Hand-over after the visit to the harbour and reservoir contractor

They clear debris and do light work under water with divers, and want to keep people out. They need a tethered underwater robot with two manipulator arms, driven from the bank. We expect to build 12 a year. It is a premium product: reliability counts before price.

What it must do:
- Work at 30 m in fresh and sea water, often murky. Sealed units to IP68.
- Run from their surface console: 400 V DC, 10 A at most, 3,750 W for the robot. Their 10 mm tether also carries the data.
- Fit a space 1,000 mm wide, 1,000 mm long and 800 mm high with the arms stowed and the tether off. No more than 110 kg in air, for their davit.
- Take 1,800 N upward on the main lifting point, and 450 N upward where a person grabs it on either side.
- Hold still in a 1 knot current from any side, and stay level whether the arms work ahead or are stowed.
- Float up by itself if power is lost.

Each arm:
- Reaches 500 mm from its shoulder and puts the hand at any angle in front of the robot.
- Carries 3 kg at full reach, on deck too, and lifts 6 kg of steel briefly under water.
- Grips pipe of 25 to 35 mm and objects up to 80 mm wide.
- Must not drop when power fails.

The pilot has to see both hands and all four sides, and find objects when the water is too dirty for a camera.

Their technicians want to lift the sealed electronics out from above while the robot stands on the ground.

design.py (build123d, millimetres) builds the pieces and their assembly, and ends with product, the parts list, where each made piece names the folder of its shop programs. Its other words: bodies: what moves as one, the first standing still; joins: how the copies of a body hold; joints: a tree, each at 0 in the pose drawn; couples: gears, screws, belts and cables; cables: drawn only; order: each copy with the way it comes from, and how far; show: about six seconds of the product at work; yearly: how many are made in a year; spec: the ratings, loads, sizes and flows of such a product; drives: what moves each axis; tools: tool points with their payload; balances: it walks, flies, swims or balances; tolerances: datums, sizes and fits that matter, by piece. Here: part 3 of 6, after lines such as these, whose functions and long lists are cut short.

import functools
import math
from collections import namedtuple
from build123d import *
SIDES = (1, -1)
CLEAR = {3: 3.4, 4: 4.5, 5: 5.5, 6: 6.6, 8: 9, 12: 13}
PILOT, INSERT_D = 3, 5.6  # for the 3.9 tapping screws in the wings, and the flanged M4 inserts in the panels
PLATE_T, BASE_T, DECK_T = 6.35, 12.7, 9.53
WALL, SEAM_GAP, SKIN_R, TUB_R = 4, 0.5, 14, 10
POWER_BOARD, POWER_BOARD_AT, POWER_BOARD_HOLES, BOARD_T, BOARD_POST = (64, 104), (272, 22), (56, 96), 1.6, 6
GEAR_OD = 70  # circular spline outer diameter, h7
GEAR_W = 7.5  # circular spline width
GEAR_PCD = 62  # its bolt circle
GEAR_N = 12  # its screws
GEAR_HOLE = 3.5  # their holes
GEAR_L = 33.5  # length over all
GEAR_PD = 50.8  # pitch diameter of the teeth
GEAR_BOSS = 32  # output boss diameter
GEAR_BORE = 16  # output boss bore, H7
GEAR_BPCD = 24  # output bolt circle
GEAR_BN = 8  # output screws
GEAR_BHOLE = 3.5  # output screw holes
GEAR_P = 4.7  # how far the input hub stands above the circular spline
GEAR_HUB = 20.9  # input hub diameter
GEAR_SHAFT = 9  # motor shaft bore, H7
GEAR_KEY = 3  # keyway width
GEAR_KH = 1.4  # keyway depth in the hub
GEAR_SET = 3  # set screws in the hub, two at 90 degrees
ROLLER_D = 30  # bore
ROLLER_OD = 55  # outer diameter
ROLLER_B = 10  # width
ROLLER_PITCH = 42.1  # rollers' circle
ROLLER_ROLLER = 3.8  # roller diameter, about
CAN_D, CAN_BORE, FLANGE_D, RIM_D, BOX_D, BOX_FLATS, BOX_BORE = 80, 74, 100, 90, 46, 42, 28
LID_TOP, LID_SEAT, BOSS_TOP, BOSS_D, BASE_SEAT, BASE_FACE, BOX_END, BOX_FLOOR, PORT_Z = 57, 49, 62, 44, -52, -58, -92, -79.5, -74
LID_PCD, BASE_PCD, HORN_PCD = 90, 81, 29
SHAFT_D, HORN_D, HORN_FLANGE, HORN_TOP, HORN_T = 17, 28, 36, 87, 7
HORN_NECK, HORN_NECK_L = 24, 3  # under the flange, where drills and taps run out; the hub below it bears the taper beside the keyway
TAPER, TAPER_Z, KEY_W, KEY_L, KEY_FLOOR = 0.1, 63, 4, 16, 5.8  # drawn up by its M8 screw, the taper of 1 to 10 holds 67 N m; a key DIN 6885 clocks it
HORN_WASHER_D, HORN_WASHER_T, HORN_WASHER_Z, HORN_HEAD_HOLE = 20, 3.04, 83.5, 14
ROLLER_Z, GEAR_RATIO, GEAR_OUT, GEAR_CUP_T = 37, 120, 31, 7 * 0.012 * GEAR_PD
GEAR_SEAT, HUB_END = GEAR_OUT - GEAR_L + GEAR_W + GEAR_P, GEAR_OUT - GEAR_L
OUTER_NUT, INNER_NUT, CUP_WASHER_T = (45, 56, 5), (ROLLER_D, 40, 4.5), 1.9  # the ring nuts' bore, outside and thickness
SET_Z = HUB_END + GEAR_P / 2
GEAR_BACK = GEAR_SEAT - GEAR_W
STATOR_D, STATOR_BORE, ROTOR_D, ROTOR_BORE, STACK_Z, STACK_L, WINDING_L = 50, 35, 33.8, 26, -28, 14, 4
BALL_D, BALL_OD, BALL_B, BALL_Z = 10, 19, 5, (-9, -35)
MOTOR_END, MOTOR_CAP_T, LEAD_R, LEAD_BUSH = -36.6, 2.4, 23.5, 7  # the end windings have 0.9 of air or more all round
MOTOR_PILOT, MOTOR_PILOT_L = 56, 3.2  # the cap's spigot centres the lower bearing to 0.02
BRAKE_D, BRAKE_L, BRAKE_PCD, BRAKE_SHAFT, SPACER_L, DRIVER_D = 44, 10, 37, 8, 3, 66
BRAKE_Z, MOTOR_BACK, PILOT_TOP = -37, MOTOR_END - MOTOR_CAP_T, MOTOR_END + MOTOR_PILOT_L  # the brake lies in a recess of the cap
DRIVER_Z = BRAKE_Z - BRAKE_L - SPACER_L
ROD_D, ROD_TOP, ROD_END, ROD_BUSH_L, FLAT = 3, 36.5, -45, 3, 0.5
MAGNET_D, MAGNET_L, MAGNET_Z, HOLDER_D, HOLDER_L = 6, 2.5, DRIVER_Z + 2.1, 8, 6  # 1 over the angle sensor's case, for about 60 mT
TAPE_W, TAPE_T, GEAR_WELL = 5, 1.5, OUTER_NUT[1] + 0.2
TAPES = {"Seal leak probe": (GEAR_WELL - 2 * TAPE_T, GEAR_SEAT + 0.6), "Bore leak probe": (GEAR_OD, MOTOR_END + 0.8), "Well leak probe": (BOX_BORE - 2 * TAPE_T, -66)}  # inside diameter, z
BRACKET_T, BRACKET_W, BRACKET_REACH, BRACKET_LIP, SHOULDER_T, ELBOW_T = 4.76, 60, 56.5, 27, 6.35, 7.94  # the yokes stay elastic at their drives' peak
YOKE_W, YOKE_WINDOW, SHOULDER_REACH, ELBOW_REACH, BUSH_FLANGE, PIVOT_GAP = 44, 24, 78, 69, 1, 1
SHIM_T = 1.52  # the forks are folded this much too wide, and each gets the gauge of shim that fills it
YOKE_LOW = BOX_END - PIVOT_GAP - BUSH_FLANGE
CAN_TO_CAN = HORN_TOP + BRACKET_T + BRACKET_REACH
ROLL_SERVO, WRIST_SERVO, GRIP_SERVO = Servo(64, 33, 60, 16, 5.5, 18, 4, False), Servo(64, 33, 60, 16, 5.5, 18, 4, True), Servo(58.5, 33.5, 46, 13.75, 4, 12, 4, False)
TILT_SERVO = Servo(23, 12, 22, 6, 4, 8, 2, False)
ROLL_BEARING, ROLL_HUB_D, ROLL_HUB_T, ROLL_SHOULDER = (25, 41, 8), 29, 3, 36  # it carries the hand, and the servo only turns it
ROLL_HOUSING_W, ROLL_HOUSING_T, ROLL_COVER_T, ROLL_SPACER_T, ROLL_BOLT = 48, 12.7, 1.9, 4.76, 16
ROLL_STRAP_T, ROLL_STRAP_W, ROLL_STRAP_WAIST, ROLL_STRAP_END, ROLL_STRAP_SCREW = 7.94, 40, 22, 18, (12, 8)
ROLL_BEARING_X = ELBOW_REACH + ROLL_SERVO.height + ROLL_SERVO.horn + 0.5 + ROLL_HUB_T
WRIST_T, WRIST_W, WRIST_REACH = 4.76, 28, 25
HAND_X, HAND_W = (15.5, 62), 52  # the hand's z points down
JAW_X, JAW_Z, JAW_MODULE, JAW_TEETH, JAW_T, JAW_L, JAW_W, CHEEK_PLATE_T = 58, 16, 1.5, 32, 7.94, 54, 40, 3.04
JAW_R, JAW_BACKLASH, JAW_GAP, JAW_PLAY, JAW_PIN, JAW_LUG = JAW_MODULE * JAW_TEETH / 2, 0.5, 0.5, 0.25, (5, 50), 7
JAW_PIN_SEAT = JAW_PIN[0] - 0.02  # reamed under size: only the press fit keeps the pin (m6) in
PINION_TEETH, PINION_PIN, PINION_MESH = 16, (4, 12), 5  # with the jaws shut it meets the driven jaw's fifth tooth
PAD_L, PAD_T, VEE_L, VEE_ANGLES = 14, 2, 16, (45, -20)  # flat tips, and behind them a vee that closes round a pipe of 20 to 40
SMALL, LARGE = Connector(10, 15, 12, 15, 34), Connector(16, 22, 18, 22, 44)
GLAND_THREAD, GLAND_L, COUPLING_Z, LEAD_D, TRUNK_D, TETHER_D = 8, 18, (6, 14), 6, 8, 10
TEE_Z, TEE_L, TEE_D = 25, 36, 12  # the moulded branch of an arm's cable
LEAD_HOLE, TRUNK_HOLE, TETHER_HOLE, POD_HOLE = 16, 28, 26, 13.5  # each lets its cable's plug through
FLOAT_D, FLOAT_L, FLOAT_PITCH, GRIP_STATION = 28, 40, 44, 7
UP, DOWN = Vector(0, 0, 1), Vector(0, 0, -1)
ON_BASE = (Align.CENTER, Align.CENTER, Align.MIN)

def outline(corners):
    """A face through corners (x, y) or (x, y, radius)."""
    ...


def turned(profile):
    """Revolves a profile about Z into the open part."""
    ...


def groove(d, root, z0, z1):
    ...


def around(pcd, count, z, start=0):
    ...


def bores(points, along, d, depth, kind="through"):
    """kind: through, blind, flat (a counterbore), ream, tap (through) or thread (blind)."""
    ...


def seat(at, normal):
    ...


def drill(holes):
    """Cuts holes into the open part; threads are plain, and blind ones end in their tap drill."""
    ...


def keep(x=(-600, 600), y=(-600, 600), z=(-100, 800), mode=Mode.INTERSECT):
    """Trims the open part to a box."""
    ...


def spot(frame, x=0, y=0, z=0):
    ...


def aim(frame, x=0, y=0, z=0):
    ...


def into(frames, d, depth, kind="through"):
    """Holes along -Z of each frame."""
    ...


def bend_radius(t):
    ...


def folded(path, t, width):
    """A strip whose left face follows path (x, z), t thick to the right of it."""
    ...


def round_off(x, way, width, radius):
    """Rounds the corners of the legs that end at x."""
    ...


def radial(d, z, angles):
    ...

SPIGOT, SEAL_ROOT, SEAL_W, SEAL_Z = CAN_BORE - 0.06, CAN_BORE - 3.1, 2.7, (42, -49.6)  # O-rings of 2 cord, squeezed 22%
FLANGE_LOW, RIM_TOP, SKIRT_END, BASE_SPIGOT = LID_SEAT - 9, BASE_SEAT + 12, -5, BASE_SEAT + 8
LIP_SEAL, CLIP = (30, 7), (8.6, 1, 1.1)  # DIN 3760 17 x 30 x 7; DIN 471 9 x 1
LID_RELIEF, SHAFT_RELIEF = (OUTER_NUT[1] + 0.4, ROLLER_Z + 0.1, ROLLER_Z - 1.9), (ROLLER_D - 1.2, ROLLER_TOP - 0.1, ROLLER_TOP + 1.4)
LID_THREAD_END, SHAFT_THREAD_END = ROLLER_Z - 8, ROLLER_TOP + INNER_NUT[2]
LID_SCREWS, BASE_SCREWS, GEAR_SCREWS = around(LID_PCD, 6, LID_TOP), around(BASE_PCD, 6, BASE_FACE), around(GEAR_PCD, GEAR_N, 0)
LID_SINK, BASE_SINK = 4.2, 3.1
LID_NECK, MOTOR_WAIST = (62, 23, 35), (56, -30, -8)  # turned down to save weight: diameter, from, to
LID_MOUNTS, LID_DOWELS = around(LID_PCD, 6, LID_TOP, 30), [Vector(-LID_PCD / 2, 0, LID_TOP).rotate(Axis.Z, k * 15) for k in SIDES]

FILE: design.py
BASE_LID = [(0, BOX_END), (BOX_D, BOX_END, 1), (BOX_D, BASE_FACE), (RIM_D, BASE_FACE, 0.6), (RIM_D, BASE_SEAT, 0.4), (SPIGOT, BASE_SEAT), *groove(SPIGOT, SEAL_ROOT, SEAL_Z[1], SEAL_Z[1] + SEAL_W),
            (SPIGOT, BASE_SPIGOT, 0.6), (DRIVER_D + 2, BASE_SPIGOT, 0.4), (DRIVER_D + 2, BASE_FACE + 3), (BOX_BORE, BASE_FACE + 3, 1), (BOX_BORE, BOX_FLOOR), (0, BOX_FLOOR)]
BASE_MOUNTS = around(BASE_PCD, 6, BASE_FACE, 30)
BOX_PORTS = [seat((0, k * BOX_FLATS / 2, PORT_Z), (0, k, 0)) for k in SIDES]
FLATS_TOP = BASE_FACE - 5
BASE_LID_HOLES = (bores(BASE_SCREWS, UP, 6, BASE_SINK, "flat") + bores(BASE_SCREWS, UP, CLEAR[3], BASE_SEAT - BASE_FACE) + bores(BASE_MOUNTS, UP, 4, BASE_SEAT - BASE_FACE, "tap")
                  + bores([(0, 0, BOX_END)], UP, 5, 7.5, "thread"))
BASE_PORT_HOLES = into(BOX_PORTS, 10, (BOX_FLATS - BOX_BORE) / 2 + 1, "tap")


def make_base_lid():
    with BuildPart() as lid:
        turned(BASE_LID)
        for k in SIDES:
            keep(y=sorted((k * BOX_FLATS / 2, k * BOX_D)), z=(BOX_END, FLATS_TOP), mode=Mode.SUBTRACT)
        drill(BASE_LID_HOLES + BASE_PORT_HOLES)
    return lid.part


SHAFT_FIT, SHAFT_END, PILOT_END, ROD_SEAT = SHAFT_D - 0.02, HORN_WASHER_Z - 1, GEAR_OUT - 2.5, ROD_D + 0.02
KEY_Z, HORN_LOW = (TAPER_Z + SHAFT_END) / 2, TAPER_Z + 0.5


def taper_d(z):
    return SHAFT_FIT - TAPER * (z - TAPER_Z)


def output_shaft_profile(stock=0):
    """stock: what is left on the seal's track and the taper for grinding."""
    return [(0, PILOT_END), (GEAR_BORE - 0.01, PILOT_END, 0.4), (GEAR_BORE - 0.01, GEAR_OUT), (ROLLER_D + 6, GEAR_OUT, 0.5), (ROLLER_D + 6, ROLLER_Z, 0.4), (ROLLER_D, ROLLER_Z),
            *groove(ROLLER_D, *SHAFT_RELIEF), (ROLLER_D, SHAFT_THREAD_END, 0.5), (SHAFT_FIT + stock, SHAFT_THREAD_END), (SHAFT_FIT + stock, TAPER_Z),
            (taper_d(SHAFT_END) + stock, SHAFT_END, 0.6), (0, SHAFT_END)]


CUP_SCREWS = around(GEAR_BPCD, GEAR_BN, GEAR_OUT)
OUTPUT_SHAFT_HOLES = (bores(CUP_SCREWS, UP, 3, 7.5, "thread") + bores([(0, 0, SHAFT_END)], DOWN, 8, 14, "thread")
                      + bores([(0, 0, PILOT_END)], UP, ROD_SEAT, ROD_TOP - PILOT_END, "flat") + bores([(0, 0, ROD_TOP)], UP, ROD_D - 0.1, 0.6, "flat"))


def key_plan():
    with BuildSketch(Plane.YZ.offset(KEY_FLOOR)) as plan:
        with Locations((0, KEY_Z)):
            SlotOverall(KEY_L, KEY_W, rotation=90)
    return plan.sketch


def make_output_shaft():
    with BuildPart() as shaft:
        turned(output_shaft_profile())
        extrude(key_plan(), KEY_W, mode=Mode.SUBTRACT)
        drill(OUTPUT_SHAFT_HOLES)
    return shaft.part


def make_horn_key():
    with BuildPart() as key:
        extrude(key_plan(), KEY_W)
    return key.part


def ring_profile(bore, outer, t, mouth=0.4):
    return [(bore, 0, mouth), (outer, 0, 0.4), (outer, t, 0.4), (bore, t, mouth)]


OUTER_NUT_HOLES, INNER_NUT_HOLES = bores(around(50, 2, 0), UP, 2, 2.5, "blind"), into(radial(INNER_NUT[1], INNER_NUT[2] / 2, (0, 180)), 2, 2.5, "blind")  # for pin spanners


def ring_nut(size, holes):
    with BuildPart() as nut:
        turned(ring_profile(*size))
        drill(holes)
    return nut.part


def make_outer_ring_nut():
    return ring_nut(OUTER_NUT, OUTER_NUT_HOLES)


def make_inner_ring_nut():
    return ring_nut(INNER_NUT, INNER_NUT_HOLES)


def make_cup_washer():
    with BuildPart() as plate:
        with BuildSketch():
            Circle(GEAR_BOSS / 2)
            Circle(GEAR_BORE / 2, mode=Mode.SUBTRACT)
            with PolarLocations(GEAR_BPCD / 2, GEAR_BN):
                Circle(GEAR_BHOLE / 2, mode=Mode.SUBTRACT)
        extrude(amount=CUP_WASHER_T)
    return plate.part


HORN_RELIEF = (HORN_NECK, HORN_TOP - HORN_T - HORN_NECK_L, HORN_TOP - HORN_T)
HORN = [(taper_d(HORN_LOW), HORN_LOW, 0.4), (HORN_D, HORN_LOW, 0.5), *groove(HORN_D, *HORN_RELIEF)[:3], (HORN_FLANGE, HORN_TOP - HORN_T, 0.4), (HORN_FLANGE, HORN_TOP, 0.4),
        (HORN_WASHER_D + 0.6, HORN_TOP, 0.3), (HORN_WASHER_D + 0.6, HORN_WASHER_Z), (taper_d(HORN_WASHER_Z), HORN_WASHER_Z)]
HORN_SCREWS, HORN_DOWELS, KEYWAY_TO = around(HORN_PCD, 6, HORN_TOP, 30), around(HORN_PCD, 2, HORN_TOP), KEY_FLOOR + KEY_W + 0.2
HORN_HOLES = bores(HORN_SCREWS, DOWN, 4, HORN_T, "tap") + bores(HORN_DOWELS, DOWN, 4, HORN_T)


def make_horn():
    with BuildPart() as horn:
        turned(HORN)
        keep(x=(0, KEYWAY_TO), y=(-KEY_W / 2, KEY_W / 2), mode=Mode.SUBTRACT)
        drill(HORN_HOLES)
    return horn.part


def make_horn_washer():
    return ring(CLEAR[8] - 0.6, HORN_WASHER_D, 0, HORN_WASHER_T)


BALL_SEAT, BALL_FLOOR = BALL_OD + 0.02, BALL_Z[1] - 0.2  # the upper bearing is bonded in its seat, the lower floats in the cap
MOTOR_HOUSING = [(GEAR_PD + 2, GEAR_BACK, 0.4), (GEAR_OD - 0.01, GEAR_BACK, 0.5), *groove(GEAR_OD - 0.01, *MOTOR_WAIST)[::-1], (GEAR_OD - 0.01, MOTOR_END, 0.4),
                 (MOTOR_PILOT, MOTOR_END, 0.3), (MOTOR_PILOT, PILOT_TOP + 0.2), (STATOR_D + 0.04, PILOT_TOP + 0.2, 0.5),
                 (STATOR_D + 0.04, STACK_Z + STACK_L), (STATOR_D - 1.4, STACK_Z + STACK_L), (STATOR_D - 1.4, BALL_Z[0]),
                 (BALL_SEAT, BALL_Z[0], 0.4), (BALL_SEAT, BALL_Z[0] + BALL_B), (BALL_OD - 3, BALL_Z[0] + BALL_B), (BALL_OD - 3, HUB_END - 0.7), (GEAR_PD + 2, HUB_END - 0.7)]
SET_ANGLE = 15
MOTOR_HOUSING_HOLES = (bores([p + UP * MOTOR_END for p in GEAR_SCREWS], UP, CLEAR[3], GEAR_BACK - MOTOR_END)
                       + into(radial(GEAR_OD - 0.01, SET_Z, [SET_ANGLE]), 2.5, (GEAR_OD - GEAR_PD) / 2))  # a key reaches the set screws through it


def make_motor_housing():
    with BuildPart() as housing:
        turned(MOTOR_HOUSING)
        drill(MOTOR_HOUSING_HOLES)
    return housing.part


BRAKE_SCREWS = around(BRAKE_PCD, 3, 0, 30)
MOTOR_PADS, MOTOR_PAD_PITCH, HALL_SOCKET, BRAKE_SOCKET, BUS_SOCKET = (0, 29.7), 4.8, (-26.5, 4.5), (0, -27), (21, -5)  # on the driver board
LEAK_SOCKET, TAPE_SOCKET = (-24, -6), (19, -19)
MOTOR_CAP = [(BALL_OD - 3, BRAKE_Z), (BRAKE_D + 1, BRAKE_Z), (BRAKE_D + 1, MOTOR_BACK, 0.3), (GEAR_OD - 0.02, MOTOR_BACK, 0.5), (GEAR_OD - 0.02, MOTOR_END, 0.3),
             (MOTOR_PILOT - 0.01, MOTOR_END), (MOTOR_PILOT - 0.01, PILOT_TOP, 0.3), (26, PILOT_TOP), (26, BALL_Z[1] + BALL_B, 0.4), (BALL_SEAT, BALL_Z[1] + BALL_B, 0.4), (BALL_SEAT, BALL_FLOOR),
             (BALL_OD - 3, BALL_FLOOR)]
MOTOR_CAP_HOLES = (bores([p + UP * MOTOR_BACK for p in GEAR_SCREWS], UP, CLEAR[3], MOTOR_CAP_T) + bores([p + UP * BRAKE_Z for p in BRAKE_SCREWS], UP, 3, PILOT_TOP - BRAKE_Z, "tap")
                   + bores([(0, LEAD_R, MOTOR_BACK)], UP, LEAD_BUSH, PILOT_TOP - MOTOR_BACK + 0.5, "flat"))


def make_motor_cap():
    with BuildPart() as cap:
        turned(MOTOR_CAP)
        drill(MOTOR_CAP_HOLES)
    return cap.part


ROTOR_TOP, ROTOR_END, ROTOR_HOLE = GEAR_SEAT + 2.8, MAGNET_Z + HOLDER_L + 0.7, ROD_D + 1.5

ROTOR_SHAFT = [(ROTOR_HOLE, ROTOR_END), (BRAKE_SHAFT - 0.02, ROTOR_END, 0.3), (BRAKE_SHAFT - 0.02, BALL_Z[1] - 1), (BALL_D, BALL_Z[1] - 1, 0.3), (BALL_D, BALL_Z[1] + BALL_B), (BALL_D + 2.5, BALL_Z[1] + BALL_B),
               (BALL_D + 2.5, STACK_Z), (ROTOR_BORE - 0.04, STACK_Z, 0.5), (ROTOR_BORE - 0.04, STACK_Z + STACK_L), (ROTOR_BORE + 2, STACK_Z + STACK_L), (ROTOR_BORE + 2, STACK_Z + STACK_L + 1.5, 0.3),
               (BALL_D + 2.5, STACK_Z + STACK_L + 1.5), (BALL_D + 2.5, BALL_Z[0]), (BALL_D, BALL_Z[0]), (BALL_D, HUB_END), (GEAR_SHAFT - 0.01, HUB_END),
               *groove(GEAR_SHAFT - 0.01, CLIP[0], GEAR_SEAT, GEAR_SEAT + CLIP[2]), (GEAR_SHAFT - 0.01, ROTOR_TOP, 0.3), (ROTOR_HOLE, ROTOR_TOP)]
ROTOR_FLATS = [(GEAR_SHAFT / 2 - FLAT, HUB_END + 0.5, ROTOR_TOP), (BRAKE_SHAFT / 2 - FLAT, ROTOR_END, BRAKE_Z)]  # for the set screw and the brake's hub


def make_rotor_shaft():
    with BuildPart() as shaft:
        turned(ROTOR_SHAFT)
        for x, z0, z1 in ROTOR_FLATS:
            keep(x=(x, 10), z=(z0, z1), mode=Mode.SUBTRACT)
    return shaft.part


ROD_L = ROD_TOP - ROD_END
ENCODER_ROD = [(0, 0), (ROD_D, 0, 0.3), (ROD_D, ROD_L, 0.3), (0, ROD_L)]


def make_encoder_rod():
    with BuildPart() as rod:
        turned(ENCODER_ROD)
    return rod.part


MAGNET_HOLDER = [(MAGNET_D + 0.1, 0), (HOLDER_D, 0, 0.3), (HOLDER_D, HOLDER_L, 0.3), (ROD_SEAT, HOLDER_L), (ROD_SEAT, MAGNET_L), (MAGNET_D + 0.1, MAGNET_L)]


def make_magnet_holder():
    """It is slid along the rod to a gauge that stands on the brake, and bonded there."""
    with BuildPart() as holder:
        turned(MAGNET_HOLDER)
    return holder.part


DRIVER_PLACE = Pos(0, 0, DRIVER_Z) * Rot(0, 180, 0)


def make_driver_board():
    with BuildPart() as board:
        with BuildSketch():
            Circle(DRIVER_D / 2)
            with Locations(*BRAKE_SCREWS):
                Circle(1.6, mode=Mode.SUBTRACT)
            with Locations(MOTOR_PADS), GridLocations(MOTOR_PAD_PITCH, 0, 3, 1):
                Circle(0.8, mode=Mode.SUBTRACT)
        extrude(amount=BOARD_T)
    return board.part


def ring(bore, outer, z0, z1, edge=0):
    with BuildPart() as part:
        turned([(d, z, edge) if edge else (d, z) for d, z in ((bore, z0), (outer, z0), (outer, z1), (bore, z1))])
    return part.part


def sensing_tape(name):
    """Its ends butt, and are drawn joined"""
    bore, z = TAPES[name]
    return ring(bore, bore + 2 * TAPE_T, z, z + TAPE_W)


def make_gear_circular_spline():
    with BuildPart() as ring:
        Cylinder(GEAR_OD / 2, GEAR_W, align=(Align.CENTER, Align.CENTER, Align.MIN))
        chamfer(ring.edges().filter_by(GeomType.CIRCLE), 0.01 * GEAR_OD)
        Hole(0.501 * GEAR_PD)  # the fine teeth (0.2 to 1 mm high) are drawn as smooth faces
        with PolarLocations(GEAR_PCD / 2, GEAR_N):
            Hole(GEAR_HOLE / 2)
    return ring.part


def make_gear_flexspline():
    r, t = 0.4965 * GEAR_PD, 0.012 * GEAR_PD  # outside radius and wall of the cup
    low, b = GEAR_P + GEAR_W - GEAR_L, GEAR_BOSS / 2
    with BuildPart() as cup:
        with BuildSketch(Plane.XZ):
            with BuildLine():
                Polyline((0, low), (b, low), (b, low + t / 2), (r - 4 * t, low + t / 2), (r - t / 2, low + 4 * t), (r - t / 2, -t), (r, 0), (r, GEAR_W),
                         (r - 1.5 * t, GEAR_W), (r - 1.5 * t, -t), (r - 1.5 * t, low + 4.5 * t), (r - 4.5 * t, low + 1.5 * t), (b, low + 1.5 * t), (b, low + 7 * t), (0, low + 7 * t), close=True)
            make_face()
        revolve(axis=Axis.Z)
        Hole(GEAR_BORE / 2)
        with PolarLocations(GEAR_BPCD / 2, GEAR_BN):
            Hole(GEAR_BHOLE / 2)
    return cup.part


def make_gear_wave_generator():
    ball, mid = 0.07 * GEAR_PD, 0.41 * GEAR_PD  # balls of the thin bearing and their circle; its ellipse (a few tenths) is drawn round
    up = (Align.CENTER, Align.CENTER, Align.MAX)
    with BuildPart() as plug:
        with Locations((0, 0, GEAR_W - 0.3)):
            Cylinder(0.475 * GEAR_PD, GEAR_W - 0.3, align=up)
        with BuildSketch(Plane.XY.offset(GEAR_W)):  # gap between the races, where the balls show
            Circle(mid + 0.4 * ball)
            Circle(mid - 0.4 * ball, mode=Mode.SUBTRACT)
        extrude(amount=-GEAR_W / 2, mode=Mode.SUBTRACT)
        with Locations((0, 0, GEAR_W / 2)):
            with PolarLocations(mid, 23):
                Sphere(ball / 2)
        with Locations((0, 0, GEAR_W + GEAR_P)):
            Cylinder(GEAR_HUB / 2, GEAR_W + GEAR_P, align=up)
            Hole(GEAR_SHAFT / 2)
            with Locations((0, GEAR_SHAFT / 4 + GEAR_KH / 2, 0)):
                Box(GEAR_KEY, GEAR_SHAFT / 2 + GEAR_KH, 3 * (GEAR_W + GEAR_P), mode=Mode.SUBTRACT)
        with Locations(Location((0, -GEAR_HUB / 4, GEAR_W + GEAR_P / 2), (90, 0, 0)), Location((GEAR_HUB / 4, 0, GEAR_W + GEAR_P / 2), (0, 90, 0))):
            Cylinder(GEAR_SET / 2, GEAR_HUB / 2, mode=Mode.SUBTRACT)
    return plug.part


def make_roller_outer_ring():
    p, h, c = ROLLER_PITCH / 2, ROLLER_ROLLER * 0.707, ROLLER_B / 2
    with BuildPart() as ring:
        with BuildSketch(Plane.XZ):
            with BuildLine():  # the V is the rollers' track
                Polyline((p + 0.25, 0), (ROLLER_OD / 2, 0), (ROLLER_OD / 2, ROLLER_B), (p + 0.25, ROLLER_B), (p + 0.25, c + h), (p + 0.25 + h, c), (p + 0.25, c - h), close=True)
            make_face()
        revolve(axis=Axis.Z)
        chamfer(ring.edges().filter_by(GeomType.CIRCLE).group_by(SortBy.RADIUS)[-1], ROLLER_B * 0.05)
        with BuildSketch(Plane.XZ):  # the seam between its halves
            with Locations((ROLLER_OD / 2, c)):
                Rectangle(0.8, ROLLER_B * 0.04)
        revolve(axis=Axis.Z, mode=Mode.SUBTRACT)
    return ring.part


def make_roller_inner_ring():
    p, h, c = ROLLER_PITCH / 2, ROLLER_ROLLER * 0.707, ROLLER_B / 2
    with BuildPart() as ring:
        with BuildSketch(Plane.XZ):
            with BuildLine():  # the row of crossed rollers is drawn as one ridge on this ring
                Polyline((ROLLER_D / 2, 0), (p - 0.25, 0), (p - 0.25, c - h), (p, c - h), (p + h, c), (p, c + h), (p - 0.25, c + h), (p - 0.25, ROLLER_B), (ROLLER_D / 2, ROLLER_B), close=True)
            make_face()
        revolve(axis=Axis.Z)
        chamfer(ring.edges().filter_by(GeomType.CIRCLE).group_by(SortBy.RADIUS)[0], ROLLER_B * 0.05)
    return ring.part


def circlip(bore, outer, z, t, gap):
    with BuildPart() as clip:
        turned([(bore, z), (outer, z), (outer, z + t), (bore, z + t)])
        keep(x=(0, outer), y=(-gap / 2, gap / 2), mode=Mode.SUBTRACT)
    return clip.part


def make_stator():
    top, outer, inner = STACK_Z + STACK_L, STATOR_D - 3.2, STATOR_BORE + 2.6
    with BuildPart() as stator:
        turned([(STATOR_BORE, STACK_Z), (inner, STACK_Z), (inner, STACK_Z - WINDING_L, 1), (outer, STACK_Z - WINDING_L, 1), (outer, STACK_Z), (STATOR_D, STACK_Z, 0.3), (STATOR_D, top, 0.3), (outer, top),
                (outer, top + WINDING_L, 1), (inner, top + WINDING_L, 1), (inner, top), (STATOR_BORE, top)])
    return stator.part


BRAKE_DISC = (BRAKE_Z - 2, BRAKE_Z - 4)


def make_brake_body():
    low = BRAKE_Z - BRAKE_L
    with BuildPart() as brake:
        turned([(14, BRAKE_Z), (BRAKE_D, BRAKE_Z, 0.4), (BRAKE_D, low, 0.4), (14, low), (14, BRAKE_DISC[1] - 0.1), (31, BRAKE_DISC[1] - 0.1), (31, BRAKE_DISC[0] + 0.1), (14, BRAKE_DISC[0] + 0.1)])
        drill(bores([p + UP * BRAKE_Z for p in BRAKE_SCREWS], DOWN, CLEAR[3], BRAKE_L))
    return brake.part


def make_brake_disc():
    with BuildPart() as disc:
        turned([(0, BRAKE_Z - 0.5), (13, BRAKE_Z - 0.5), (13, BRAKE_DISC[0]), (30, BRAKE_DISC[0]), (30, BRAKE_DISC[1]), (13, BRAKE_DISC[1]), (13, ROTOR_END), (0, ROTOR_END)])
        with BuildSketch():  # the hub has the shaft's flat
            Circle(BRAKE_SHAFT / 2 + 0.01)
            with Locations((ROTOR_FLATS[1][0] + 1.02, 0)):
                Rectangle(2, BRAKE_SHAFT, mode=Mode.SUBTRACT)
        extrude(amount=BASE_FACE, mode=Mode.SUBTRACT)
    return disc.part


def make_shaft_seal():
    d, outer, top, low = SHAFT_FIT, LIP_SEAL[0], BOSS_TOP, BOSS_TOP - LIP_SEAL[1]
    with BuildPart() as seal:  # its open side and lip face the water
        turned([(d + 3, low), (outer, low, 0.5), (outer, top, 0.5), (outer - 3.4, top), (outer - 3.4, low + 2), (d + 4.4, low + 2), (d + 4.4, top - 0.6), (d + 3, top - 0.6), (d, top - 2), (d + 2.8, low + 2)])
    return seal.part


# ---------------------------------------------------------------- arm brackets
CAN_BRACKET = [(-BRACKET_LIP, LID_TOP), (-BRACKET_REACH, LID_TOP), (-BRACKET_REACH, BASE_FACE - SHIM_T), (-BRACKET_LIP, BASE_FACE - SHIM_T)]
BRACKET_HORN = Pos(-CAN_TO_CAN, 0, 0) * Rot(0, 90, 0)  # the frame of the can whose horn carries the bracket
BRACKET_TOP_SEATS = [Pos(p + UP * BRACKET_T) for p in LID_MOUNTS if p.X < -1]
BRACKET_LOW_SEATS = [seat(p + DOWN * (SHIM_T + BRACKET_T), DOWN) for p in BASE_MOUNTS if p.X < -1]


def horn_pattern(horn, t):
    """The holes by which a plate lies on a horn: screws, dowels, and room for the head of the middle screw."""
    return [h for points, d in ((HORN_SCREWS, CLEAR[4]), (HORN_DOWELS, 4), ([UP * HORN_TOP], HORN_HEAD_HOLE)) for h in into([horn * Pos(p + UP * t) for p in points], d, t)]


CAN_BRACKET_HOLES = (into(BRACKET_TOP_SEATS, CLEAR[5], BRACKET_T) + into(BRACKET_LOW_SEATS, CLEAR[4], BRACKET_T) + horn_pattern(BRACKET_HORN, BRACKET_T)
                     + bores([p + UP * BRACKET_T for p in LID_DOWELS], DOWN, 4, BRACKET_T, "ream"))


def web_windows(x, width, spans):
    with BuildSketch(Plane.YZ.offset(x), mode=Mode.PRIVATE) as windows:
        for z0, z1 in spans:
            with Locations((0, (z0 + z1) / 2)):
                RectangleRounded(width, z1 - z0, 4)
    return windows.sketch


def make_can_bracket():
    with BuildPart() as bracket:
        folded(CAN_BRACKET, BRACKET_T, BRACKET_W)
        round_off(-BRACKET_LIP, 1, BRACKET_W, 5)
        extrude(web_windows(-BRACKET_REACH, YOKE_WINDOW, [(28, 40), (-41, -28)]), BRACKET_T + 1, both=True, mode=Mode.SUBTRACT)
        drill(CAN_BRACKET_HOLES)
    return bracket.part


def make_bracket_shim():
    with BuildPart() as shim:
        with BuildSketch():
            with Locations((-BRACKET_LIP, 0)):
                RectangleRounded(RIM_D / 2 - BRACKET_LIP, BRACKET_W, 5, align=(Align.MAX, Align.CENTER))
            with Locations(*[tuple(f.position)[:2] for f in BRACKET_LOW_SEATS]):
                Circle(CLEAR[4] / 2 + 0.25, mode=Mode.SUBTRACT)
        extrude(amount=SHIM_T)
    return shim.part


def yoke_path(reach, t):
    return [(-YOKE_W / 2, YOKE_LOW), (reach - t, YOKE_LOW), (reach - t, HORN_TOP), (-YOKE_W / 2, HORN_TOP)]


def forward(x):
    """The frame of a can or servo that stands on a web at x and points along the arm."""
    return Pos(x, 0, 0) * Rot(0, 90, 0)


def yoke_holes(t):
    return horn_pattern(Pos(), t) + bores([(0, 0, YOKE_LOW - t)], UP, 8, t, "ream")


UPPER_ARM_CAN = forward(SHOULDER_REACH - BASE_FACE)
SHOULDER_WEB_SEATS = [UPPER_ARM_CAN * seat(p + DOWN * SHOULDER_T, DOWN) for p in BASE_MOUNTS if abs(p.X) > 1]  # none beside the ports
ROLL_BOLTS = [(a * (ROLL_SERVO.width + ROLL_STRAP_T) / 2, b * ROLL_BOLT, 0) for a in SIDES for b in SIDES]  # into the ends of the two straps
ELBOW_WEB_SEATS = [forward(ELBOW_REACH - ELBOW_T) * seat(p, DOWN) for p in ROLL_BOLTS]
SHOULDER_YOKE_HOLES = yoke_holes(SHOULDER_T) + into(SHOULDER_WEB_SEATS, CLEAR[4], SHOULDER_T)
ELBOW_YOKE_HOLES = yoke_holes(ELBOW_T) + into(ELBOW_WEB_SEATS, CLEAR[4], ELBOW_T)


def yoke(reach, t, spans):
    folded(yoke_path(reach, t), t, YOKE_W)
    round_off(-YOKE_W / 2, -1, YOKE_W, YOKE_W / 2 - 2)
    near, far = YOKE_W / 2, reach - 3 * t - bend_radius(t) - 0.2  # two thicknesses short of the bend
    extrude(outline([(x, k * YOKE_WINDOW / 2, 4) for x, k in ((far, 1), (near, 1), (near, -1), (far, -1))]), 120, both=True, mode=Mode.SUBTRACT)
    extrude(web_windows(reach, YOKE_WINDOW, spans), t + 1, both=True, mode=Mode.SUBTRACT)


def make_shoulder_yoke():
    with BuildPart() as bracket:
        yoke(SHOULDER_REACH, SHOULDER_T, [(53, 64), (-71, -53)])
        with Locations(forward(SHOULDER_REACH - SHOULDER_T)):
            Cylinder(RIM_D / 2 + 1.5, SHOULDER_T, align=ON_BASE)
        with BuildSketch(Plane(forward(SHOULDER_REACH - SHOULDER_T))):  # the closed can's cable box passes with its connector and test plug
            Circle(BOX_D / 2 + 0.3)
            RectangleRounded(SMALL.flats + 4, BOX_FLATS + 2 * COUPLING_Z[1] + 3, 3)
        extrude(amount=SHOULDER_T, mode=Mode.SUBTRACT)
        drill(SHOULDER_YOKE_HOLES)
    return bracket.part


def make_elbow_yoke():
    with BuildPart() as bracket:
        yoke(ELBOW_REACH, ELBOW_T, [(27, 59), (-66, -27)])
        drill(ELBOW_YOKE_HOLES)
    return bracket.part


def make_pivot_bush():
    with BuildPart() as bush:
        turned([(6.06, 0), (12, 0), (12, -BUSH_FLANGE), (8, -BUSH_FLANGE), (8, -6, 0.3), (6.06, -6)])
    return bush.part


def make_pivot_screw():
    """z = 0 is the shoulder's seat; the head stands above it."""
    with BuildPart() as screw:
        turned([(0, -6), (5, -6, 0.4), (5, 0), (5.98, 0), (5.98, 12), (10, 12), (10, 16, 0.4), (0, 16)])
        with BuildSketch(Plane.XY.offset(16)):
            RegularPolygon(1.5, 6, major_radius=False)
        extrude(amount=-2.4, mode=Mode.SUBTRACT)
    return screw.part


# ---------------------------------------------------------------- wrist and gripper
# Two straps lead from the elbow yoke over the roll servo to the housing of its bearing. Housing and hub are 0.1 short of the bearing, so that cover and spacer clamp it.
ROLL_FACE = ROLL_BEARING_X + ROLL_BEARING[2] - 0.1
ROLL_STRAP_L = ROLL_FACE - ROLL_HOUSING_T - ELBOW_REACH
ROLL_STRAP_SCREWS = [(x, k * ROLL_STRAP_SCREW[1], ROLL_STRAP_T) for x in (ROLL_STRAP_SCREW[0], ROLL_STRAP_L - ROLL_STRAP_SCREW[0]) for k in SIDES]
ROLL_STRAP_HOLES = (bores(ROLL_STRAP_SCREWS, DOWN, CLEAR[3], ROLL_STRAP_T)
                    + [h for x, way in ((0, 1), (ROLL_STRAP_L, -1)) for h in bores([(x, k * ROLL_BOLT, ROLL_STRAP_T / 2) for k in SIDES], (way, 0, 0), 4, 12, "thread")])
ROLL_STRAPS = [Rot(turn, 0, 0) * Pos(ELBOW_REACH, 0, ROLL_SERVO.width / 2) for turn in (0, 180)]


def make_roll_strap():
    wide, narrow, end = ROLL_STRAP_W / 2, ROLL_STRAP_WAIST / 2, ROLL_STRAP_END
    half = [(0, wide, 1), (end, wide, 4), (end + 8, narrow, 6), (ROLL_STRAP_L - end - 8, narrow, 6), (ROLL_STRAP_L - end, wide, 4), (ROLL_STRAP_L, wide, 1)]
    with BuildPart() as strap:
        extrude(outline(half + [(x, -y, r) for x, y, r in half[::-1]]), ROLL_STRAP_T, dir=UP)
        drill(ROLL_STRAP_HOLES)
    return strap.part


def roll_housing_plan():
    with BuildSketch() as plan:
        RectangleRounded(ROLL_SERVO.width + 2 * ROLL_STRAP_T, ROLL_HOUSING_W, 4)
    return plan.sketch


ROLL_HOUSING_HOLES, ROLL_SEAT = bores([(x, y, ROLL_HOUSING_T) for x, y, _ in ROLL_BOLTS], DOWN, CLEAR[4], ROLL_HOUSING_T), ROLL_BEARING[2] - 0.1


def make_roll_housing():
    with BuildPart() as housing:
        extrude(roll_housing_plan(), ROLL_HOUSING_T)
        with Locations((0, 0, ROLL_HOUSING_T)):
            CounterBoreHole(ROLL_SHOULDER / 2, ROLL_BEARING[1] / 2, ROLL_SEAT)
        drill(ROLL_HOUSING_HOLES)
    return housing.part


def make_roll_cover():
    with BuildPart() as cover:
        with BuildSketch():
            add(roll_housing_plan())
            Circle(ROLL_SHOULDER / 2, mode=Mode.SUBTRACT)
            with Locations(*ROLL_BOLTS):
                Circle(CLEAR[4] / 2, mode=Mode.SUBTRACT)
        extrude(amount=ROLL_COVER_T)
    return cover.part


def horn_screws(size, z):
    return around(size.pcd, size.screws, z, 45)


ROLL_HUB = [(0, -ROLL_HUB_T), (ROLL_HUB_D, -ROLL_HUB_T, 0.4), (ROLL_HUB_D, 0), (ROLL_BEARING[0], 0), (ROLL_BEARING[0], ROLL_SEAT, 0.4), (0, ROLL_SEAT)]
ROLL_HUB_HOLES = bores(horn_screws(ROLL_SERVO, -ROLL_HUB_T), UP, 5.7, ROLL_HUB_T, "flat") + bores(horn_screws(ROLL_SERVO, 0), UP, 4, ROLL_SEAT, "tap")


def make_roll_hub():
    """The heads of four screws in the servo's horn stand in its pockets: they pass on the torque, and no other load."""
    with BuildPart() as hub:
        turned(ROLL_HUB)
        drill(ROLL_HUB_HOLES)
    return hub.part


ROLL_SPACER_HOLES = bores(horn_screws(ROLL_SERVO, ROLL_SPACER_T), DOWN, CLEAR[4], ROLL_SPACER_T)


def make_roll_spacer():
    with BuildPart() as spacer:
        with BuildSketch():
            Circle(ROLL_HUB_D / 2)
        extrude(amount=ROLL_SPACER_T)
        drill(ROLL_SPACER_HOLES)
    return spacer.part


def roll_bearing_ring(outer):
    """The rollers are drawn as one ridge on the inner ring, and the seals are left out"""
    bore, d, width = ROLL_BEARING
    pitch, ridge = (bore + d) / 2 + (0.4 if outer else -0.4), 2
    with BuildPart() as race:
        turned([(d if outer else bore, 0, 0.4), (pitch, 0), (pitch, width / 2 - ridge), (pitch + 2 * ridge + 0.6 * (not outer), width / 2), (pitch, width / 2 + ridge), (pitch, width),
                (d if outer else bore, width, 0.4)])
    return race.part


WRIST_HALF = WRIST_SERVO.height / 2 + WRIST_SERVO.horn
WRIST_YOKE = [(WRIST_W / 2, WRIST_HALF + SHIM_T), (-WRIST_REACH, WRIST_HALF + SHIM_T), (-WRIST_REACH, -WRIST_HALF), (WRIST_W / 2, -WRIST_HALF)]
WRIST_WEB_SEATS = [forward(-WRIST_REACH) * Pos(p) for p in horn_screws(ROLL_SERVO, 0)]
WRIST_IDLER_SEATS = [seat(p, UP) for p in horn_screws(WRIST_SERVO, WRIST_HALF + SHIM_T + WRIST_T)]
WRIST_HORN_SEATS = [seat(p, DOWN) for p in horn_screws(WRIST_SERVO, -WRIST_HALF - WRIST_T)]
WRIST_YOKE_HOLES = into(WRIST_WEB_SEATS, CLEAR[4], WRIST_T) + into(WRIST_IDLER_SEATS + WRIST_HORN_SEATS, CLEAR[3], WRIST_T)


def make_wrist_yoke():
    with BuildPart() as bracket:
        folded(WRIST_YOKE, WRIST_T, WRIST_W)
        round_off(WRIST_W / 2, 1, WRIST_W, WRIST_W / 2 - 2)
        drill(WRIST_YOKE_HOLES)
    return bracket.part


def make_wrist_shim():
    with BuildPart() as shim:
        with BuildSketch():
            Circle(WRIST_SERVO.pcd / 2 + 4)
            with Locations(*horn_screws(WRIST_SERVO, 0)):
                Circle(CLEAR[3] / 2 + 0.1, mode=Mode.SUBTRACT)
        extrude(amount=SHIM_T)
    return shim.part


def servo_case(size, holes):
    """The case stands on z = 0 with its output on the Z axis and its long end toward +X."""
    with BuildPart() as case:
        with Locations((size.length / 2 - size.axis, 0, 0)):
            Box(size.length, size.width, size.height, align=ON_BASE)
        chamfer(case.edges().filter_by(Axis.Z), 2)
        if size is not TILT_SERVO:  # the seams of its two lids
            section = case.faces().sort_by(Axis.Z)[-1]
            seam = section - offset(section, -0.4, mode=Mode.PRIVATE)
            for share in (0.3, 0.9):
                extrude(Pos(0, 0, -share * size.height) * seam, 0.6, mode=Mode.SUBTRACT)
        drill(holes + bores([(0, 0, size.height)], DOWN, 6.1, size.height if size.idler else 12, "flat"))
    return case.part


def horn_holes(size):
    top = bores(horn_screws(size, size.height + size.horn), DOWN, 3, size.horn - 0.2, "tap")
    return top + bores(horn_screws(size, -size.horn), UP, 3, size.horn - 0.2, "tap") * size.idler


def servo_output(size):
    """The output shaft with its horn, and on the wrist servo the idler disc at its other end."""
    height, d = size.height, size.pcd + 7
    back = [(6, -0.2), (d, -0.2), (d, -size.horn, 0.4), (0, -size.horn)] if size.idler else [(6, height - 12), (0, height - 12)]
    with BuildPart() as output:
        turned([(0, height + size.horn), (d, height + size.horn, 0.4), (d, height + 0.2), (6, height + 0.2), *back])
        drill(horn_holes(size))
    return output.part


ROLL_SERVO_PLACE = forward(ELBOW_REACH) * Rot(0, 0, 90)
ROLL_SERVO_HOLES = into([ROLL_SERVO_PLACE.inverse() * strap * Pos(x, y, 0) for strap in ROLL_STRAPS for x, y, _ in ROLL_STRAP_SCREWS], 3, 6.5, "thread")
WRIST_CASE = Pos(0, 0, -WRIST_SERVO.height / 2)
CHEEK_T = (HAND_W - WRIST_SERVO.width) / 2
HAND_SEATS = [seat((x, k * HAND_W / 2, z), (0, k, 0)) for k in SIDES for x, z in ((40, 4), (24, 19))]
WRIST_SERVO_HOLES = into([WRIST_CASE.inverse() * f * Pos(0, 0, -CHEEK_T) for f in HAND_SEATS], 3, 7.5, "thread")
PINION_R, JAW_STEP = JAW_MODULE * PINION_TEETH / 2, 360 / JAW_TEETH
PINION_AT = Vector(JAW_X, JAW_R, JAW_Z + JAW_W / 2) + Vector(0, -JAW_R - PINION_R).rotate(Axis.Z, -PINION_MESH * JAW_STEP)
GRIP_OUTPUT = Pos(0, 0, JAW_T + GRIP_SERVO.horn + GRIP_SERVO.height) * Rot(180, 0, 0) * Rot(0, 0, 90)  # from the pinion's frame: the grip servo hangs under it, with its horn up
GRIP_CASE = Pos(PINION_AT) * GRIP_OUTPUT
GRIP_TOP, GRIP_LOW, GRIP_BACK, GRIP_WALL = GRIP_CASE.position.Z - GRIP_SERVO.height, GRIP_CASE.position.Z, PINION_AT.X - GRIP_SERVO.width / 2, 4
GRIP_SEATS = [seat((GRIP_BACK - GRIP_WALL, y, z), (-1, 0, 0)) for y in (-20, 12) for z in (GRIP_TOP + 7, GRIP_LOW - 12)]
GRIP_SERVO_HOLES = into([GRIP_CASE.inverse() * f * Pos(0, 0, -GRIP_WALL) for f in GRIP_SEATS], 3, 7.5, "thread")


def make_gripper_body():
    """It slides over the wrist servo from ahead, and the grip servo goes in from below; the jaws straddle the palm, which also steadies the pinion's pin."""
    (back, palm), top, low = HAND_X, JAW_Z - JAW_W / 2 + JAW_GAP, JAW_Z + JAW_W / 2 - JAW_GAP
    leg, shelf, wall, room = JAW_X - JAW_R - JAW_MODULE - 2, PINION_AT.Z + JAW_T + JAW_GAP, GRIP_BACK - GRIP_WALL, PINION_R + JAW_MODULE + 1
    side = [(back, top), (palm, top), (palm, low), (leg, low), (leg, GRIP_TOP), (GRIP_BACK, GRIP_TOP), (GRIP_BACK, GRIP_LOW - 6), (wall, GRIP_LOW - 6, 2), (wall, shelf, 2), (back, shelf)]
    pivots = [(JAW_X, k * JAW_R, top) for k in SIDES]
    with BuildPart() as body:
        extrude(Plane.XZ * outline(side), HAND_W / 2, both=True)
        with Locations(*pivots):
            Cylinder(JAW_LUG, low - top, align=ON_BASE)
        keep(x=(0, WRIST_SERVO.length - WRIST_SERVO.axis + 0.4), y=(-WRIST_SERVO.width / 2, WRIST_SERVO.width / 2 + 0.3), z=(top, WRIST_SERVO.height / 2 + 0.3), mode=Mode.SUBTRACT)
        keep(x=(PINION_AT.X - room, palm), y=(PINION_AT.Y - room, PINION_AT.Y + room), z=(low, GRIP_TOP), mode=Mode.SUBTRACT)
        drill(into(HAND_SEATS, CLEAR[3], CHEEK_T) + into(GRIP_SEATS, CLEAR[3], GRIP_WALL) + bores(pivots, UP, JAW_PIN[0] + JAW_PLAY, low - top, "flat")
              + bores([PINION_AT], DOWN, PINION_PIN[0] + 0.15, JAW_T, "flat"))
    return body.part


def gear_tooth(pitch_r):
    base, tip, root = pitch_r * math.cos(math.radians(20)), pitch_r + JAW_MODULE, pitch_r - 1.25 * JAW_MODULE

    def half_angle(r):
        roll = math.acos(min(base / r, 1))
        return math.degrees((math.pi * JAW_MODULE - JAW_BACKLASH) / 4 / pitch_r + math.tan(math.radians(20)) - math.radians(20) - math.tan(roll) + roll)

    with BuildSketch() as tooth:
        with BuildLine():
            flanks = [[Vector(r, 0).rotate(Axis.Z, k * half_angle(r)) for r in (root - 0.5, base, (base + tip) / 2, tip)] for k in SIDES]
            for flank in flanks:
                Line(*flank[:2])
                ThreePointArc(*flank[1:])
            Line(flanks[0][0], flanks[1][0])
            Line(flanks[0][-1], flanks[1][-1])
        make_face()
    return tooth.sketch


PINION_SCREWS, PINION_SINK = horn_screws(GRIP_SERVO, 0), 3.4
PINION_HOLES = bores([(0, 0, 0)], UP, PINION_PIN[0], JAW_T, "ream") + bores(PINION_SCREWS, UP, 6, PINION_SINK, "flat") + bores(PINION_SCREWS, UP, CLEAR[3], JAW_T)


def make_grip_pinion():
    with BuildPart() as pinion:
        with BuildSketch():
            Circle(PINION_R - 1.25 * JAW_MODULE)
            with PolarLocations(0, PINION_TEETH):
                add(gear_tooth(PINION_R))
        extrude(amount=JAW_T, dir=UP)
        drill(PINION_HOLES)
    return pinion.part


def pad_places():
    """The middle of each pad's back, from the tip inward: X runs toward the pivot, Y toward the work."""
    at, places = Vector(JAW_L, -JAW_R), []
    for length, angle in ((PAD_L + 1, 0), *[(VEE_L, a) for a in VEE_ANGLES]):
        edge = Pos(at) * Rot(0, 0, 180 - angle)
        places.append(edge * Pos(length / 2, -PAD_T))
        at = spot(edge, length)
    return places


PAD_PLACES, FINGER_SCREWS = pad_places(), [(20, -3), (41, -11)]
FINGER_BACK = [(JAW_L, 9 - JAW_R, 3), (36, 3, 15), (12, 6)]


def finger_face():
    """The corners of the face that carries the pads, from the heel to the tip."""
    corners = [Axis(a.position, aim(a, x=1)).intersect(Axis(b.position, aim(b, x=1))) for a, b in zip(PAD_PLACES, PAD_PLACES[1:])]
    return [(p.X, p.Y) for p in (spot(PAD_PLACES[-1], VEE_L / 2), *corners[::-1], Vector(JAW_L, PAD_T - JAW_R))]


def make_finger():
    with BuildPart() as finger:
        extrude(outline(finger_face() + FINGER_BACK), JAW_W / 2, both=True)
        drill(bores([(*p, JAW_W / 2) for p in FINGER_SCREWS], DOWN, CLEAR[3], JAW_W))
    return finger.part


def make_finger_pad():
    with BuildPart() as pad:
        Box(PAD_L, JAW_W, PAD_T, align=ON_BASE)
    return pad.part


FINGER_PLATE_HOLES = bores([(*p, CHEEK_PLATE_T) for p in FINGER_SCREWS], DOWN, CLEAR[3], CHEEK_PLATE_T) + bores([(0, 0, CHEEK_PLATE_T)], DOWN, JAW_PIN_SEAT, CHEEK_PLATE_T, "ream")


def make_finger_plate():
    with BuildPart() as plate:
        with BuildSketch():
            add(outline(finger_face() + FINGER_BACK + [(-JAW_LUG, k * JAW_LUG, JAW_LUG - 1) for k in SIDES]))
        extrude(amount=CHEEK_PLATE_T, dir=UP)
        drill(FINGER_PLATE_HOLES)
    return plate.part


JAW_HOLES = {k: bores([(x, k * y, 0) for x, y in FINGER_SCREWS], UP, 3, JAW_T, "tap") + bores([(0, 0, 0)], UP, JAW_PIN_SEAT, JAW_T, "ream") for k in SIDES}
JAW_SECTOR = {1: (0, 12), -1: (-0.5, 7)}  # the first tooth, counted from the line between the pivots, and how many there are


def jaw(side):
    """The toothed plate under a finger, drawn shut about its pivot; side is where it lies from the gripper's middle."""
    first, count = JAW_SECTOR[side]
    angles = [-side * (90 + JAW_STEP * (first + k)) for k in range(count)]
    fan = [(0, 0)] + [tuple(Vector(2 * JAW_R, 0).rotate(Axis.Z, a))[:2] for a in (-side * 45, angles[0], angles[count // 2], angles[-1] - side * JAW_STEP / 2)]
    finger = finger_face() + FINGER_BACK + [(0, JAW_LUG), (0, -JAW_LUG)]
    with BuildPart() as part:
        with BuildSketch():
            add(outline(fan[::-side]))
            Circle(JAW_R - 1.25 * JAW_MODULE, mode=Mode.INTERSECT)
            Circle(JAW_LUG + 1)
            add(outline([(p[0], side * p[1], *p[2:]) for p in finger[::side]]))
            for angle in angles:
                add(gear_tooth(JAW_R), rotation=angle)
        extrude(amount=JAW_T, dir=UP)
        drill(JAW_HOLES[side])
    return part.part


def make_driven_jaw():
    return jaw(1)


def make_idler_jaw():
    return jaw(-1)


# ---------------------------------------------------------------- standard parts
SCREW_KINDS = {"Cap screw": "ISO4762", "Button screw": "ISO7380", "Tapping screw": "TAPPING", "Set screw": "ISO4026"}
CAP_HEADS = {3: (5.5, 2.5), 4: (7, 3), 5: (8.5, 4), 6: (10, 5), 8: (13, 6), 12: (18, 10)}  # head and key
BUTTON_HEADS = {3: (5.7, 2), 4: (7.6, 2.5), 5: (9.5, 3), 6: (10.5, 4)}
WASHERS = {"Washer M5": ("ISO7089 M5", 5.3, 10, 1), "Washer M6": ("ISO7089 M6", 6.4, 12, 1.6), "Washer M8": ("ISO7089 M8", 8.4, 16, 1.6),
           "Large washer M6": ("large washer ISO7093 M6, 18 x 1.6, A4", 6.4, 18, 1.6), "Large washer M8": ("large washer ISO7093 M8, 24 x 2, A4", 8.4, 24, 2),
           "Toothed washer M4": ("serrated lock washer DIN 6798 A 4.3, A4", 4.3, 8, 0.5)}  # its teeth are drawn flat
GROMMETS = {"Plate grommet": (PLATE_T, LEAD_HOLE, LEAD_D), "Arm grommet": (PLATE_T, TRUNK_HOLE, TRUNK_D), "Panel grommet": (WALL, TRUNK_HOLE, TRUNK_D)}
NUTS = {5: (8, 4.7, 6.2), 8: (13, 6.8, 9.2)}  # across flats, height of the hexagon, height over all


def screw(kind, d, length):
    with BuildPart() as part:
        if kind == "Tapping screw":
            top = 0.82 * d
            turned([(0, -length), (0.2 * d, -length), (d, 0.8 * d - length), (d, 0), (1.9 * d, 0), (1.9 * d, 0.44 * d), (1.25 * d, top), (0, top)])
            with Locations(Pos(0, 0, top), Pos(0, 0, top) * Rot(0, 0, 90)):
                Box(1.03 * d, 0.23 * d, 0.92 * d, mode=Mode.SUBTRACT)
        else:
            head, key = CAP_HEADS[d] if kind == "Cap screw" else BUTTON_HEADS[d] if kind == "Button screw" else (d, d / 2)
            top = {"Cap screw": d, "Button screw": 0.55 * d, "Set screw": 0}[kind]
            crown = {"Cap screw": [(head, 0), (head, top, 0.1 * d)], "Button screw": [(head, 0), (head, 0.15 * top), (0.86 * head, 0.55 * top), (0.5 * head, top)], "Set screw": []}[kind]
            turned([(0, -length), (d, -length, 0.12 * d), (d, 0), *crown, (0, top)])
            with BuildSketch(Plane.XY.offset(top)):
                RegularPolygon(key / 2, 6, major_radius=False)
            extrude(amount=-0.45 * d, mode=Mode.SUBTRACT)
    return part.part


def hexagon(flats, z0, z1):
    with BuildSketch(Plane.XY.offset(z0), mode=Mode.PRIVATE) as section:
        RegularPolygon(flats / 2, 6, major_radius=False)
    return extrude(section.sketch, z1 - z0, mode=Mode.PRIVATE)


def washer(name):
    _, bore, outer, t = WASHERS[name]
    return ring(bore, outer, 0, t)


def grommet(t, hole, cable_d):
    """It is slit on one side, so that it goes round a cable with plugs; the slit is drawn shut"""
    with BuildPart() as rubber:
        bore = cable_d + 0.6
        turned([(bore, -2), (hole - 1, -2), (hole + 1, 0), (hole, 0), (hole, t), (hole + 4, t), (hole + 4, t + 2, 1), (bore, t + 2)])
    return rubber.part


def make_panel_insert():
    """z = 0 is the panel's inner face, on which the flange bears."""
    with BuildPart() as insert:
        turned([(4, -2), (8, -2, 0.3), (8, 0), (INSERT_D, 0), (INSERT_D, WALL, 0.3), (4, WALL)])
    return insert.part


def make_tether_plug():
    with BuildPart() as plug:
        turned([(TETHER_D, 0), (16, 0, 1), (20, 22), (FLOAT_D, 24), (FLOAT_D, 74, 1), (22, 74), (22, 60), (0, 60), (0, 20), (TETHER_D, 20)])
        with Locations(*around(11, 3, 60)):
            Cylinder(1.2, 11, align=ON_BASE)
    return plug.part


def lock_nut(d):
    flats, body, height = NUTS[d]
    with BuildPart() as nut:
        add(hexagon(flats, 0, body))
        Cylinder(0.47 * flats, height, align=ON_BASE)
        Hole(d / 2)
    return nut.part

def standoff(thread, flats, length, stud):
    with BuildPart() as post:
        add(hexagon(flats, 0, length))
        Cylinder(thread / 2, stud, align=(Align.CENTER, Align.CENTER, Align.MAX))
        drill(bores([(0, 0, length)], DOWN, thread, length - 1, "flat"))
    return post.part


def penetrator(thread, flats, length, bore):
    """A bulkhead fitting; z = 0 seats on the wall. Its face seal and the rubber of its gland are left out"""
    with BuildPart() as gland:
        add(hexagon(flats, 0, 6))
        turned([(0, -GLAND_THREAD), (thread, -GLAND_THREAD, 0.8), (thread, 0), (flats - 2, 0), (flats - 2, length, 1.5), (0, length)])
        if bore:
            Hole(bore / 2)
    return gland.part


def connector(size):
    """A bulkhead connector; z = 0 seats on the wall. Its face seal and contacts are left out"""
    with BuildPart() as socket:
        add(hexagon(size.flats, 0, COUPLING_Z[0] - 1))
        turned([(0, -GLAND_THREAD), (size.thread, -GLAND_THREAD, 0.8), (size.thread, 0), (size.coupling, 0), (size.coupling, COUPLING_Z[1], 0.6), (0, COUPLING_Z[1])])
    return socket.part


def plug_profile(size, neck, end):
    """A moulded plug, drawn in one with its locking sleeve"""
    mouth, floor = COUPLING_Z
    return [(size.coupling, mouth, 0.4), (size.plug_d, mouth, 0.4), (size.plug_d, floor + 4, 0.6), (size.plug_d - 3, floor + 4), (neck, end), (0, end), (0, floor), (size.coupling, floor)]


def plug(size, cable_d):
    with BuildPart() as body:
        turned(plug_profile(size, cable_d + 3, size.reach))
    return body.part


def make_tee_plug():
    with BuildPart() as tee:
        turned(plug_profile(SMALL, TEE_D - 2, TEE_Z))
        with Locations((0, 0, TEE_Z)):
            Cylinder(TEE_D / 2, TEE_L, rotation=(0, 90, 0))
    return tee.part


def o_ring(bore, cord):
    with BuildPart() as seal:
        Torus((bore + cord) / 2, cord / 2)
    return seal.part


def rod(d, length, edge):
    with BuildPart() as pin:
        turned([(0, 0), (d, 0, edge), (d, length, edge), (0, length)])
    return pin.part


def make_tether_grip():
    """For a dive it is shackled to the middle eye, and takes the tether's pull before the clamp."""
    with BuildPart() as grip:
        with BuildSketch(Plane.XZ):
            SlotOverall(44, 18)
            with Locations(*[(k * 15, 0) for k in SIDES]):
                Circle(3.25, mode=Mode.SUBTRACT)
        extrude(amount=3, both=True)
        turned([(0, -FLOAT_L / 2), (20, -FLOAT_L / 2, 3), (20, FLOAT_L / 2, 3), (0, FLOAT_L / 2)])
        Hole(TETHER_D / 2)
    return grip.part


def make_tether_float():
    with BuildPart() as bead:
        revolve(Plane.XZ * outline([(TETHER_D / 2, -FLOAT_L / 2), (FLOAT_D / 2, -FLOAT_L / 2 + 3, 8), (FLOAT_D / 2, FLOAT_L / 2 - 3, 8), (TETHER_D / 2, FLOAT_L / 2)]), Axis.Z)
    return bead.part


# ---------------------------------------------------------------- where each copy goes, and in which order
PLACES, BODIES, SCREWS = {}, {"hull": []}, {}
JOINS, JOINTS, COUPLES, DRIVES, TOOLS, CABLES = [], [], [], [], [], []
SIDE_NAME, HORNS = {1: "left", -1: "right"}, {}
PATCH = "nylon patch"  # locks the screws that touch ABS or acrylic, which liquid thread lock would crack


def xyz(v):
    return [round(c, 4) for c in Vector(v)]


def book(name, places, body):
    """Books copies of a piece on a body and returns their names."""
    names = []
    for place in places if isinstance(places, list) else [places]:
        PLACES.setdefault(name, []).append(place)
        names.append(f"{name}-{len(PLACES[name])}")
    BODIES.setdefault(body, []).extend(names)
    return names


def screw_name(kind, d, length, lock="thread lock"):
    name = f"{kind} {d}x{length}" if kind == "Tapping screw" else f"{kind} M{d}x{length}" + f", {lock}" * bool(lock)
    SCREWS[name] = (kind, d, length)
    return name


class Bench:
    """The steps by which something is put together. A way is a vector from a copy's place outward, or several in a row."""

    def __init__(self, name, body="hull"):
        self.name, self.body, self.steps = name, body, []

    def step(self, names, *ways):
        moves = {"path": [xyz(w) for w in ways]} if len(ways) > 1 else {"from": xyz(ways[0].normalized()), "travel": round(ways[0].length, 1)} if ways else {}
        self.steps.append({"put": names, **moves})
        return names

    def put(self, name, places, *ways, body=None):
        return self.step(book(name, places, body or self.body), *ways)

    def unit(self, parts, *ways):
        """The parts (name, place, body) of one bought unit."""
        return self.step([book(*part)[0] for part in parts], *ways)

    def along(self, name, seats, travel, body=None):
        """Copies that each come down the Z axis of their seat."""
        ways, names = {}, []
        for f in seats:
            ways.setdefault(tuple(round(c, 3) + 0 for c in aim(f, z=1)), []).append(f)
        for frames in ways.values():
            names += self.put(name, frames, aim(frames[0], z=1) * travel, body=body)
        return names

    def screws(self, kind, d, length, seats, body=None, lock="thread lock"):
        return self.along(screw_name(kind, d, length, lock), seats, length + 2, body)

    def washers(self, name, seats, body=None):
        """Returns the seats on top of them."""
        self.along(name, seats, 20, body)
        return lifted(seats, WASHERS[name][3])

    def fit(self, group, *ways):
        self.steps.append({"group": group.name, "steps": group.steps})
        self.step(["@" + group.name], *ways)


def join(first, second, how):
    JOINS.extend([a, b, how] for a in first for b in second)


def hinge(name, on, moves, frame, way=1, **words):
    JOINTS.append({"name": name, "type": "hinge", "on": on, "moves": moves, "at": xyz(frame.position), "axis": xyz(aim(frame, z=way)), **words})


def lifted(frames, z):
    return [f * Pos(0, 0, z) for f in frames]


def tops(frame, points):
    return [frame * Pos(p) for p in points]


def bottoms(frame, points):
    return [frame * seat(p, DOWN) for p in points]
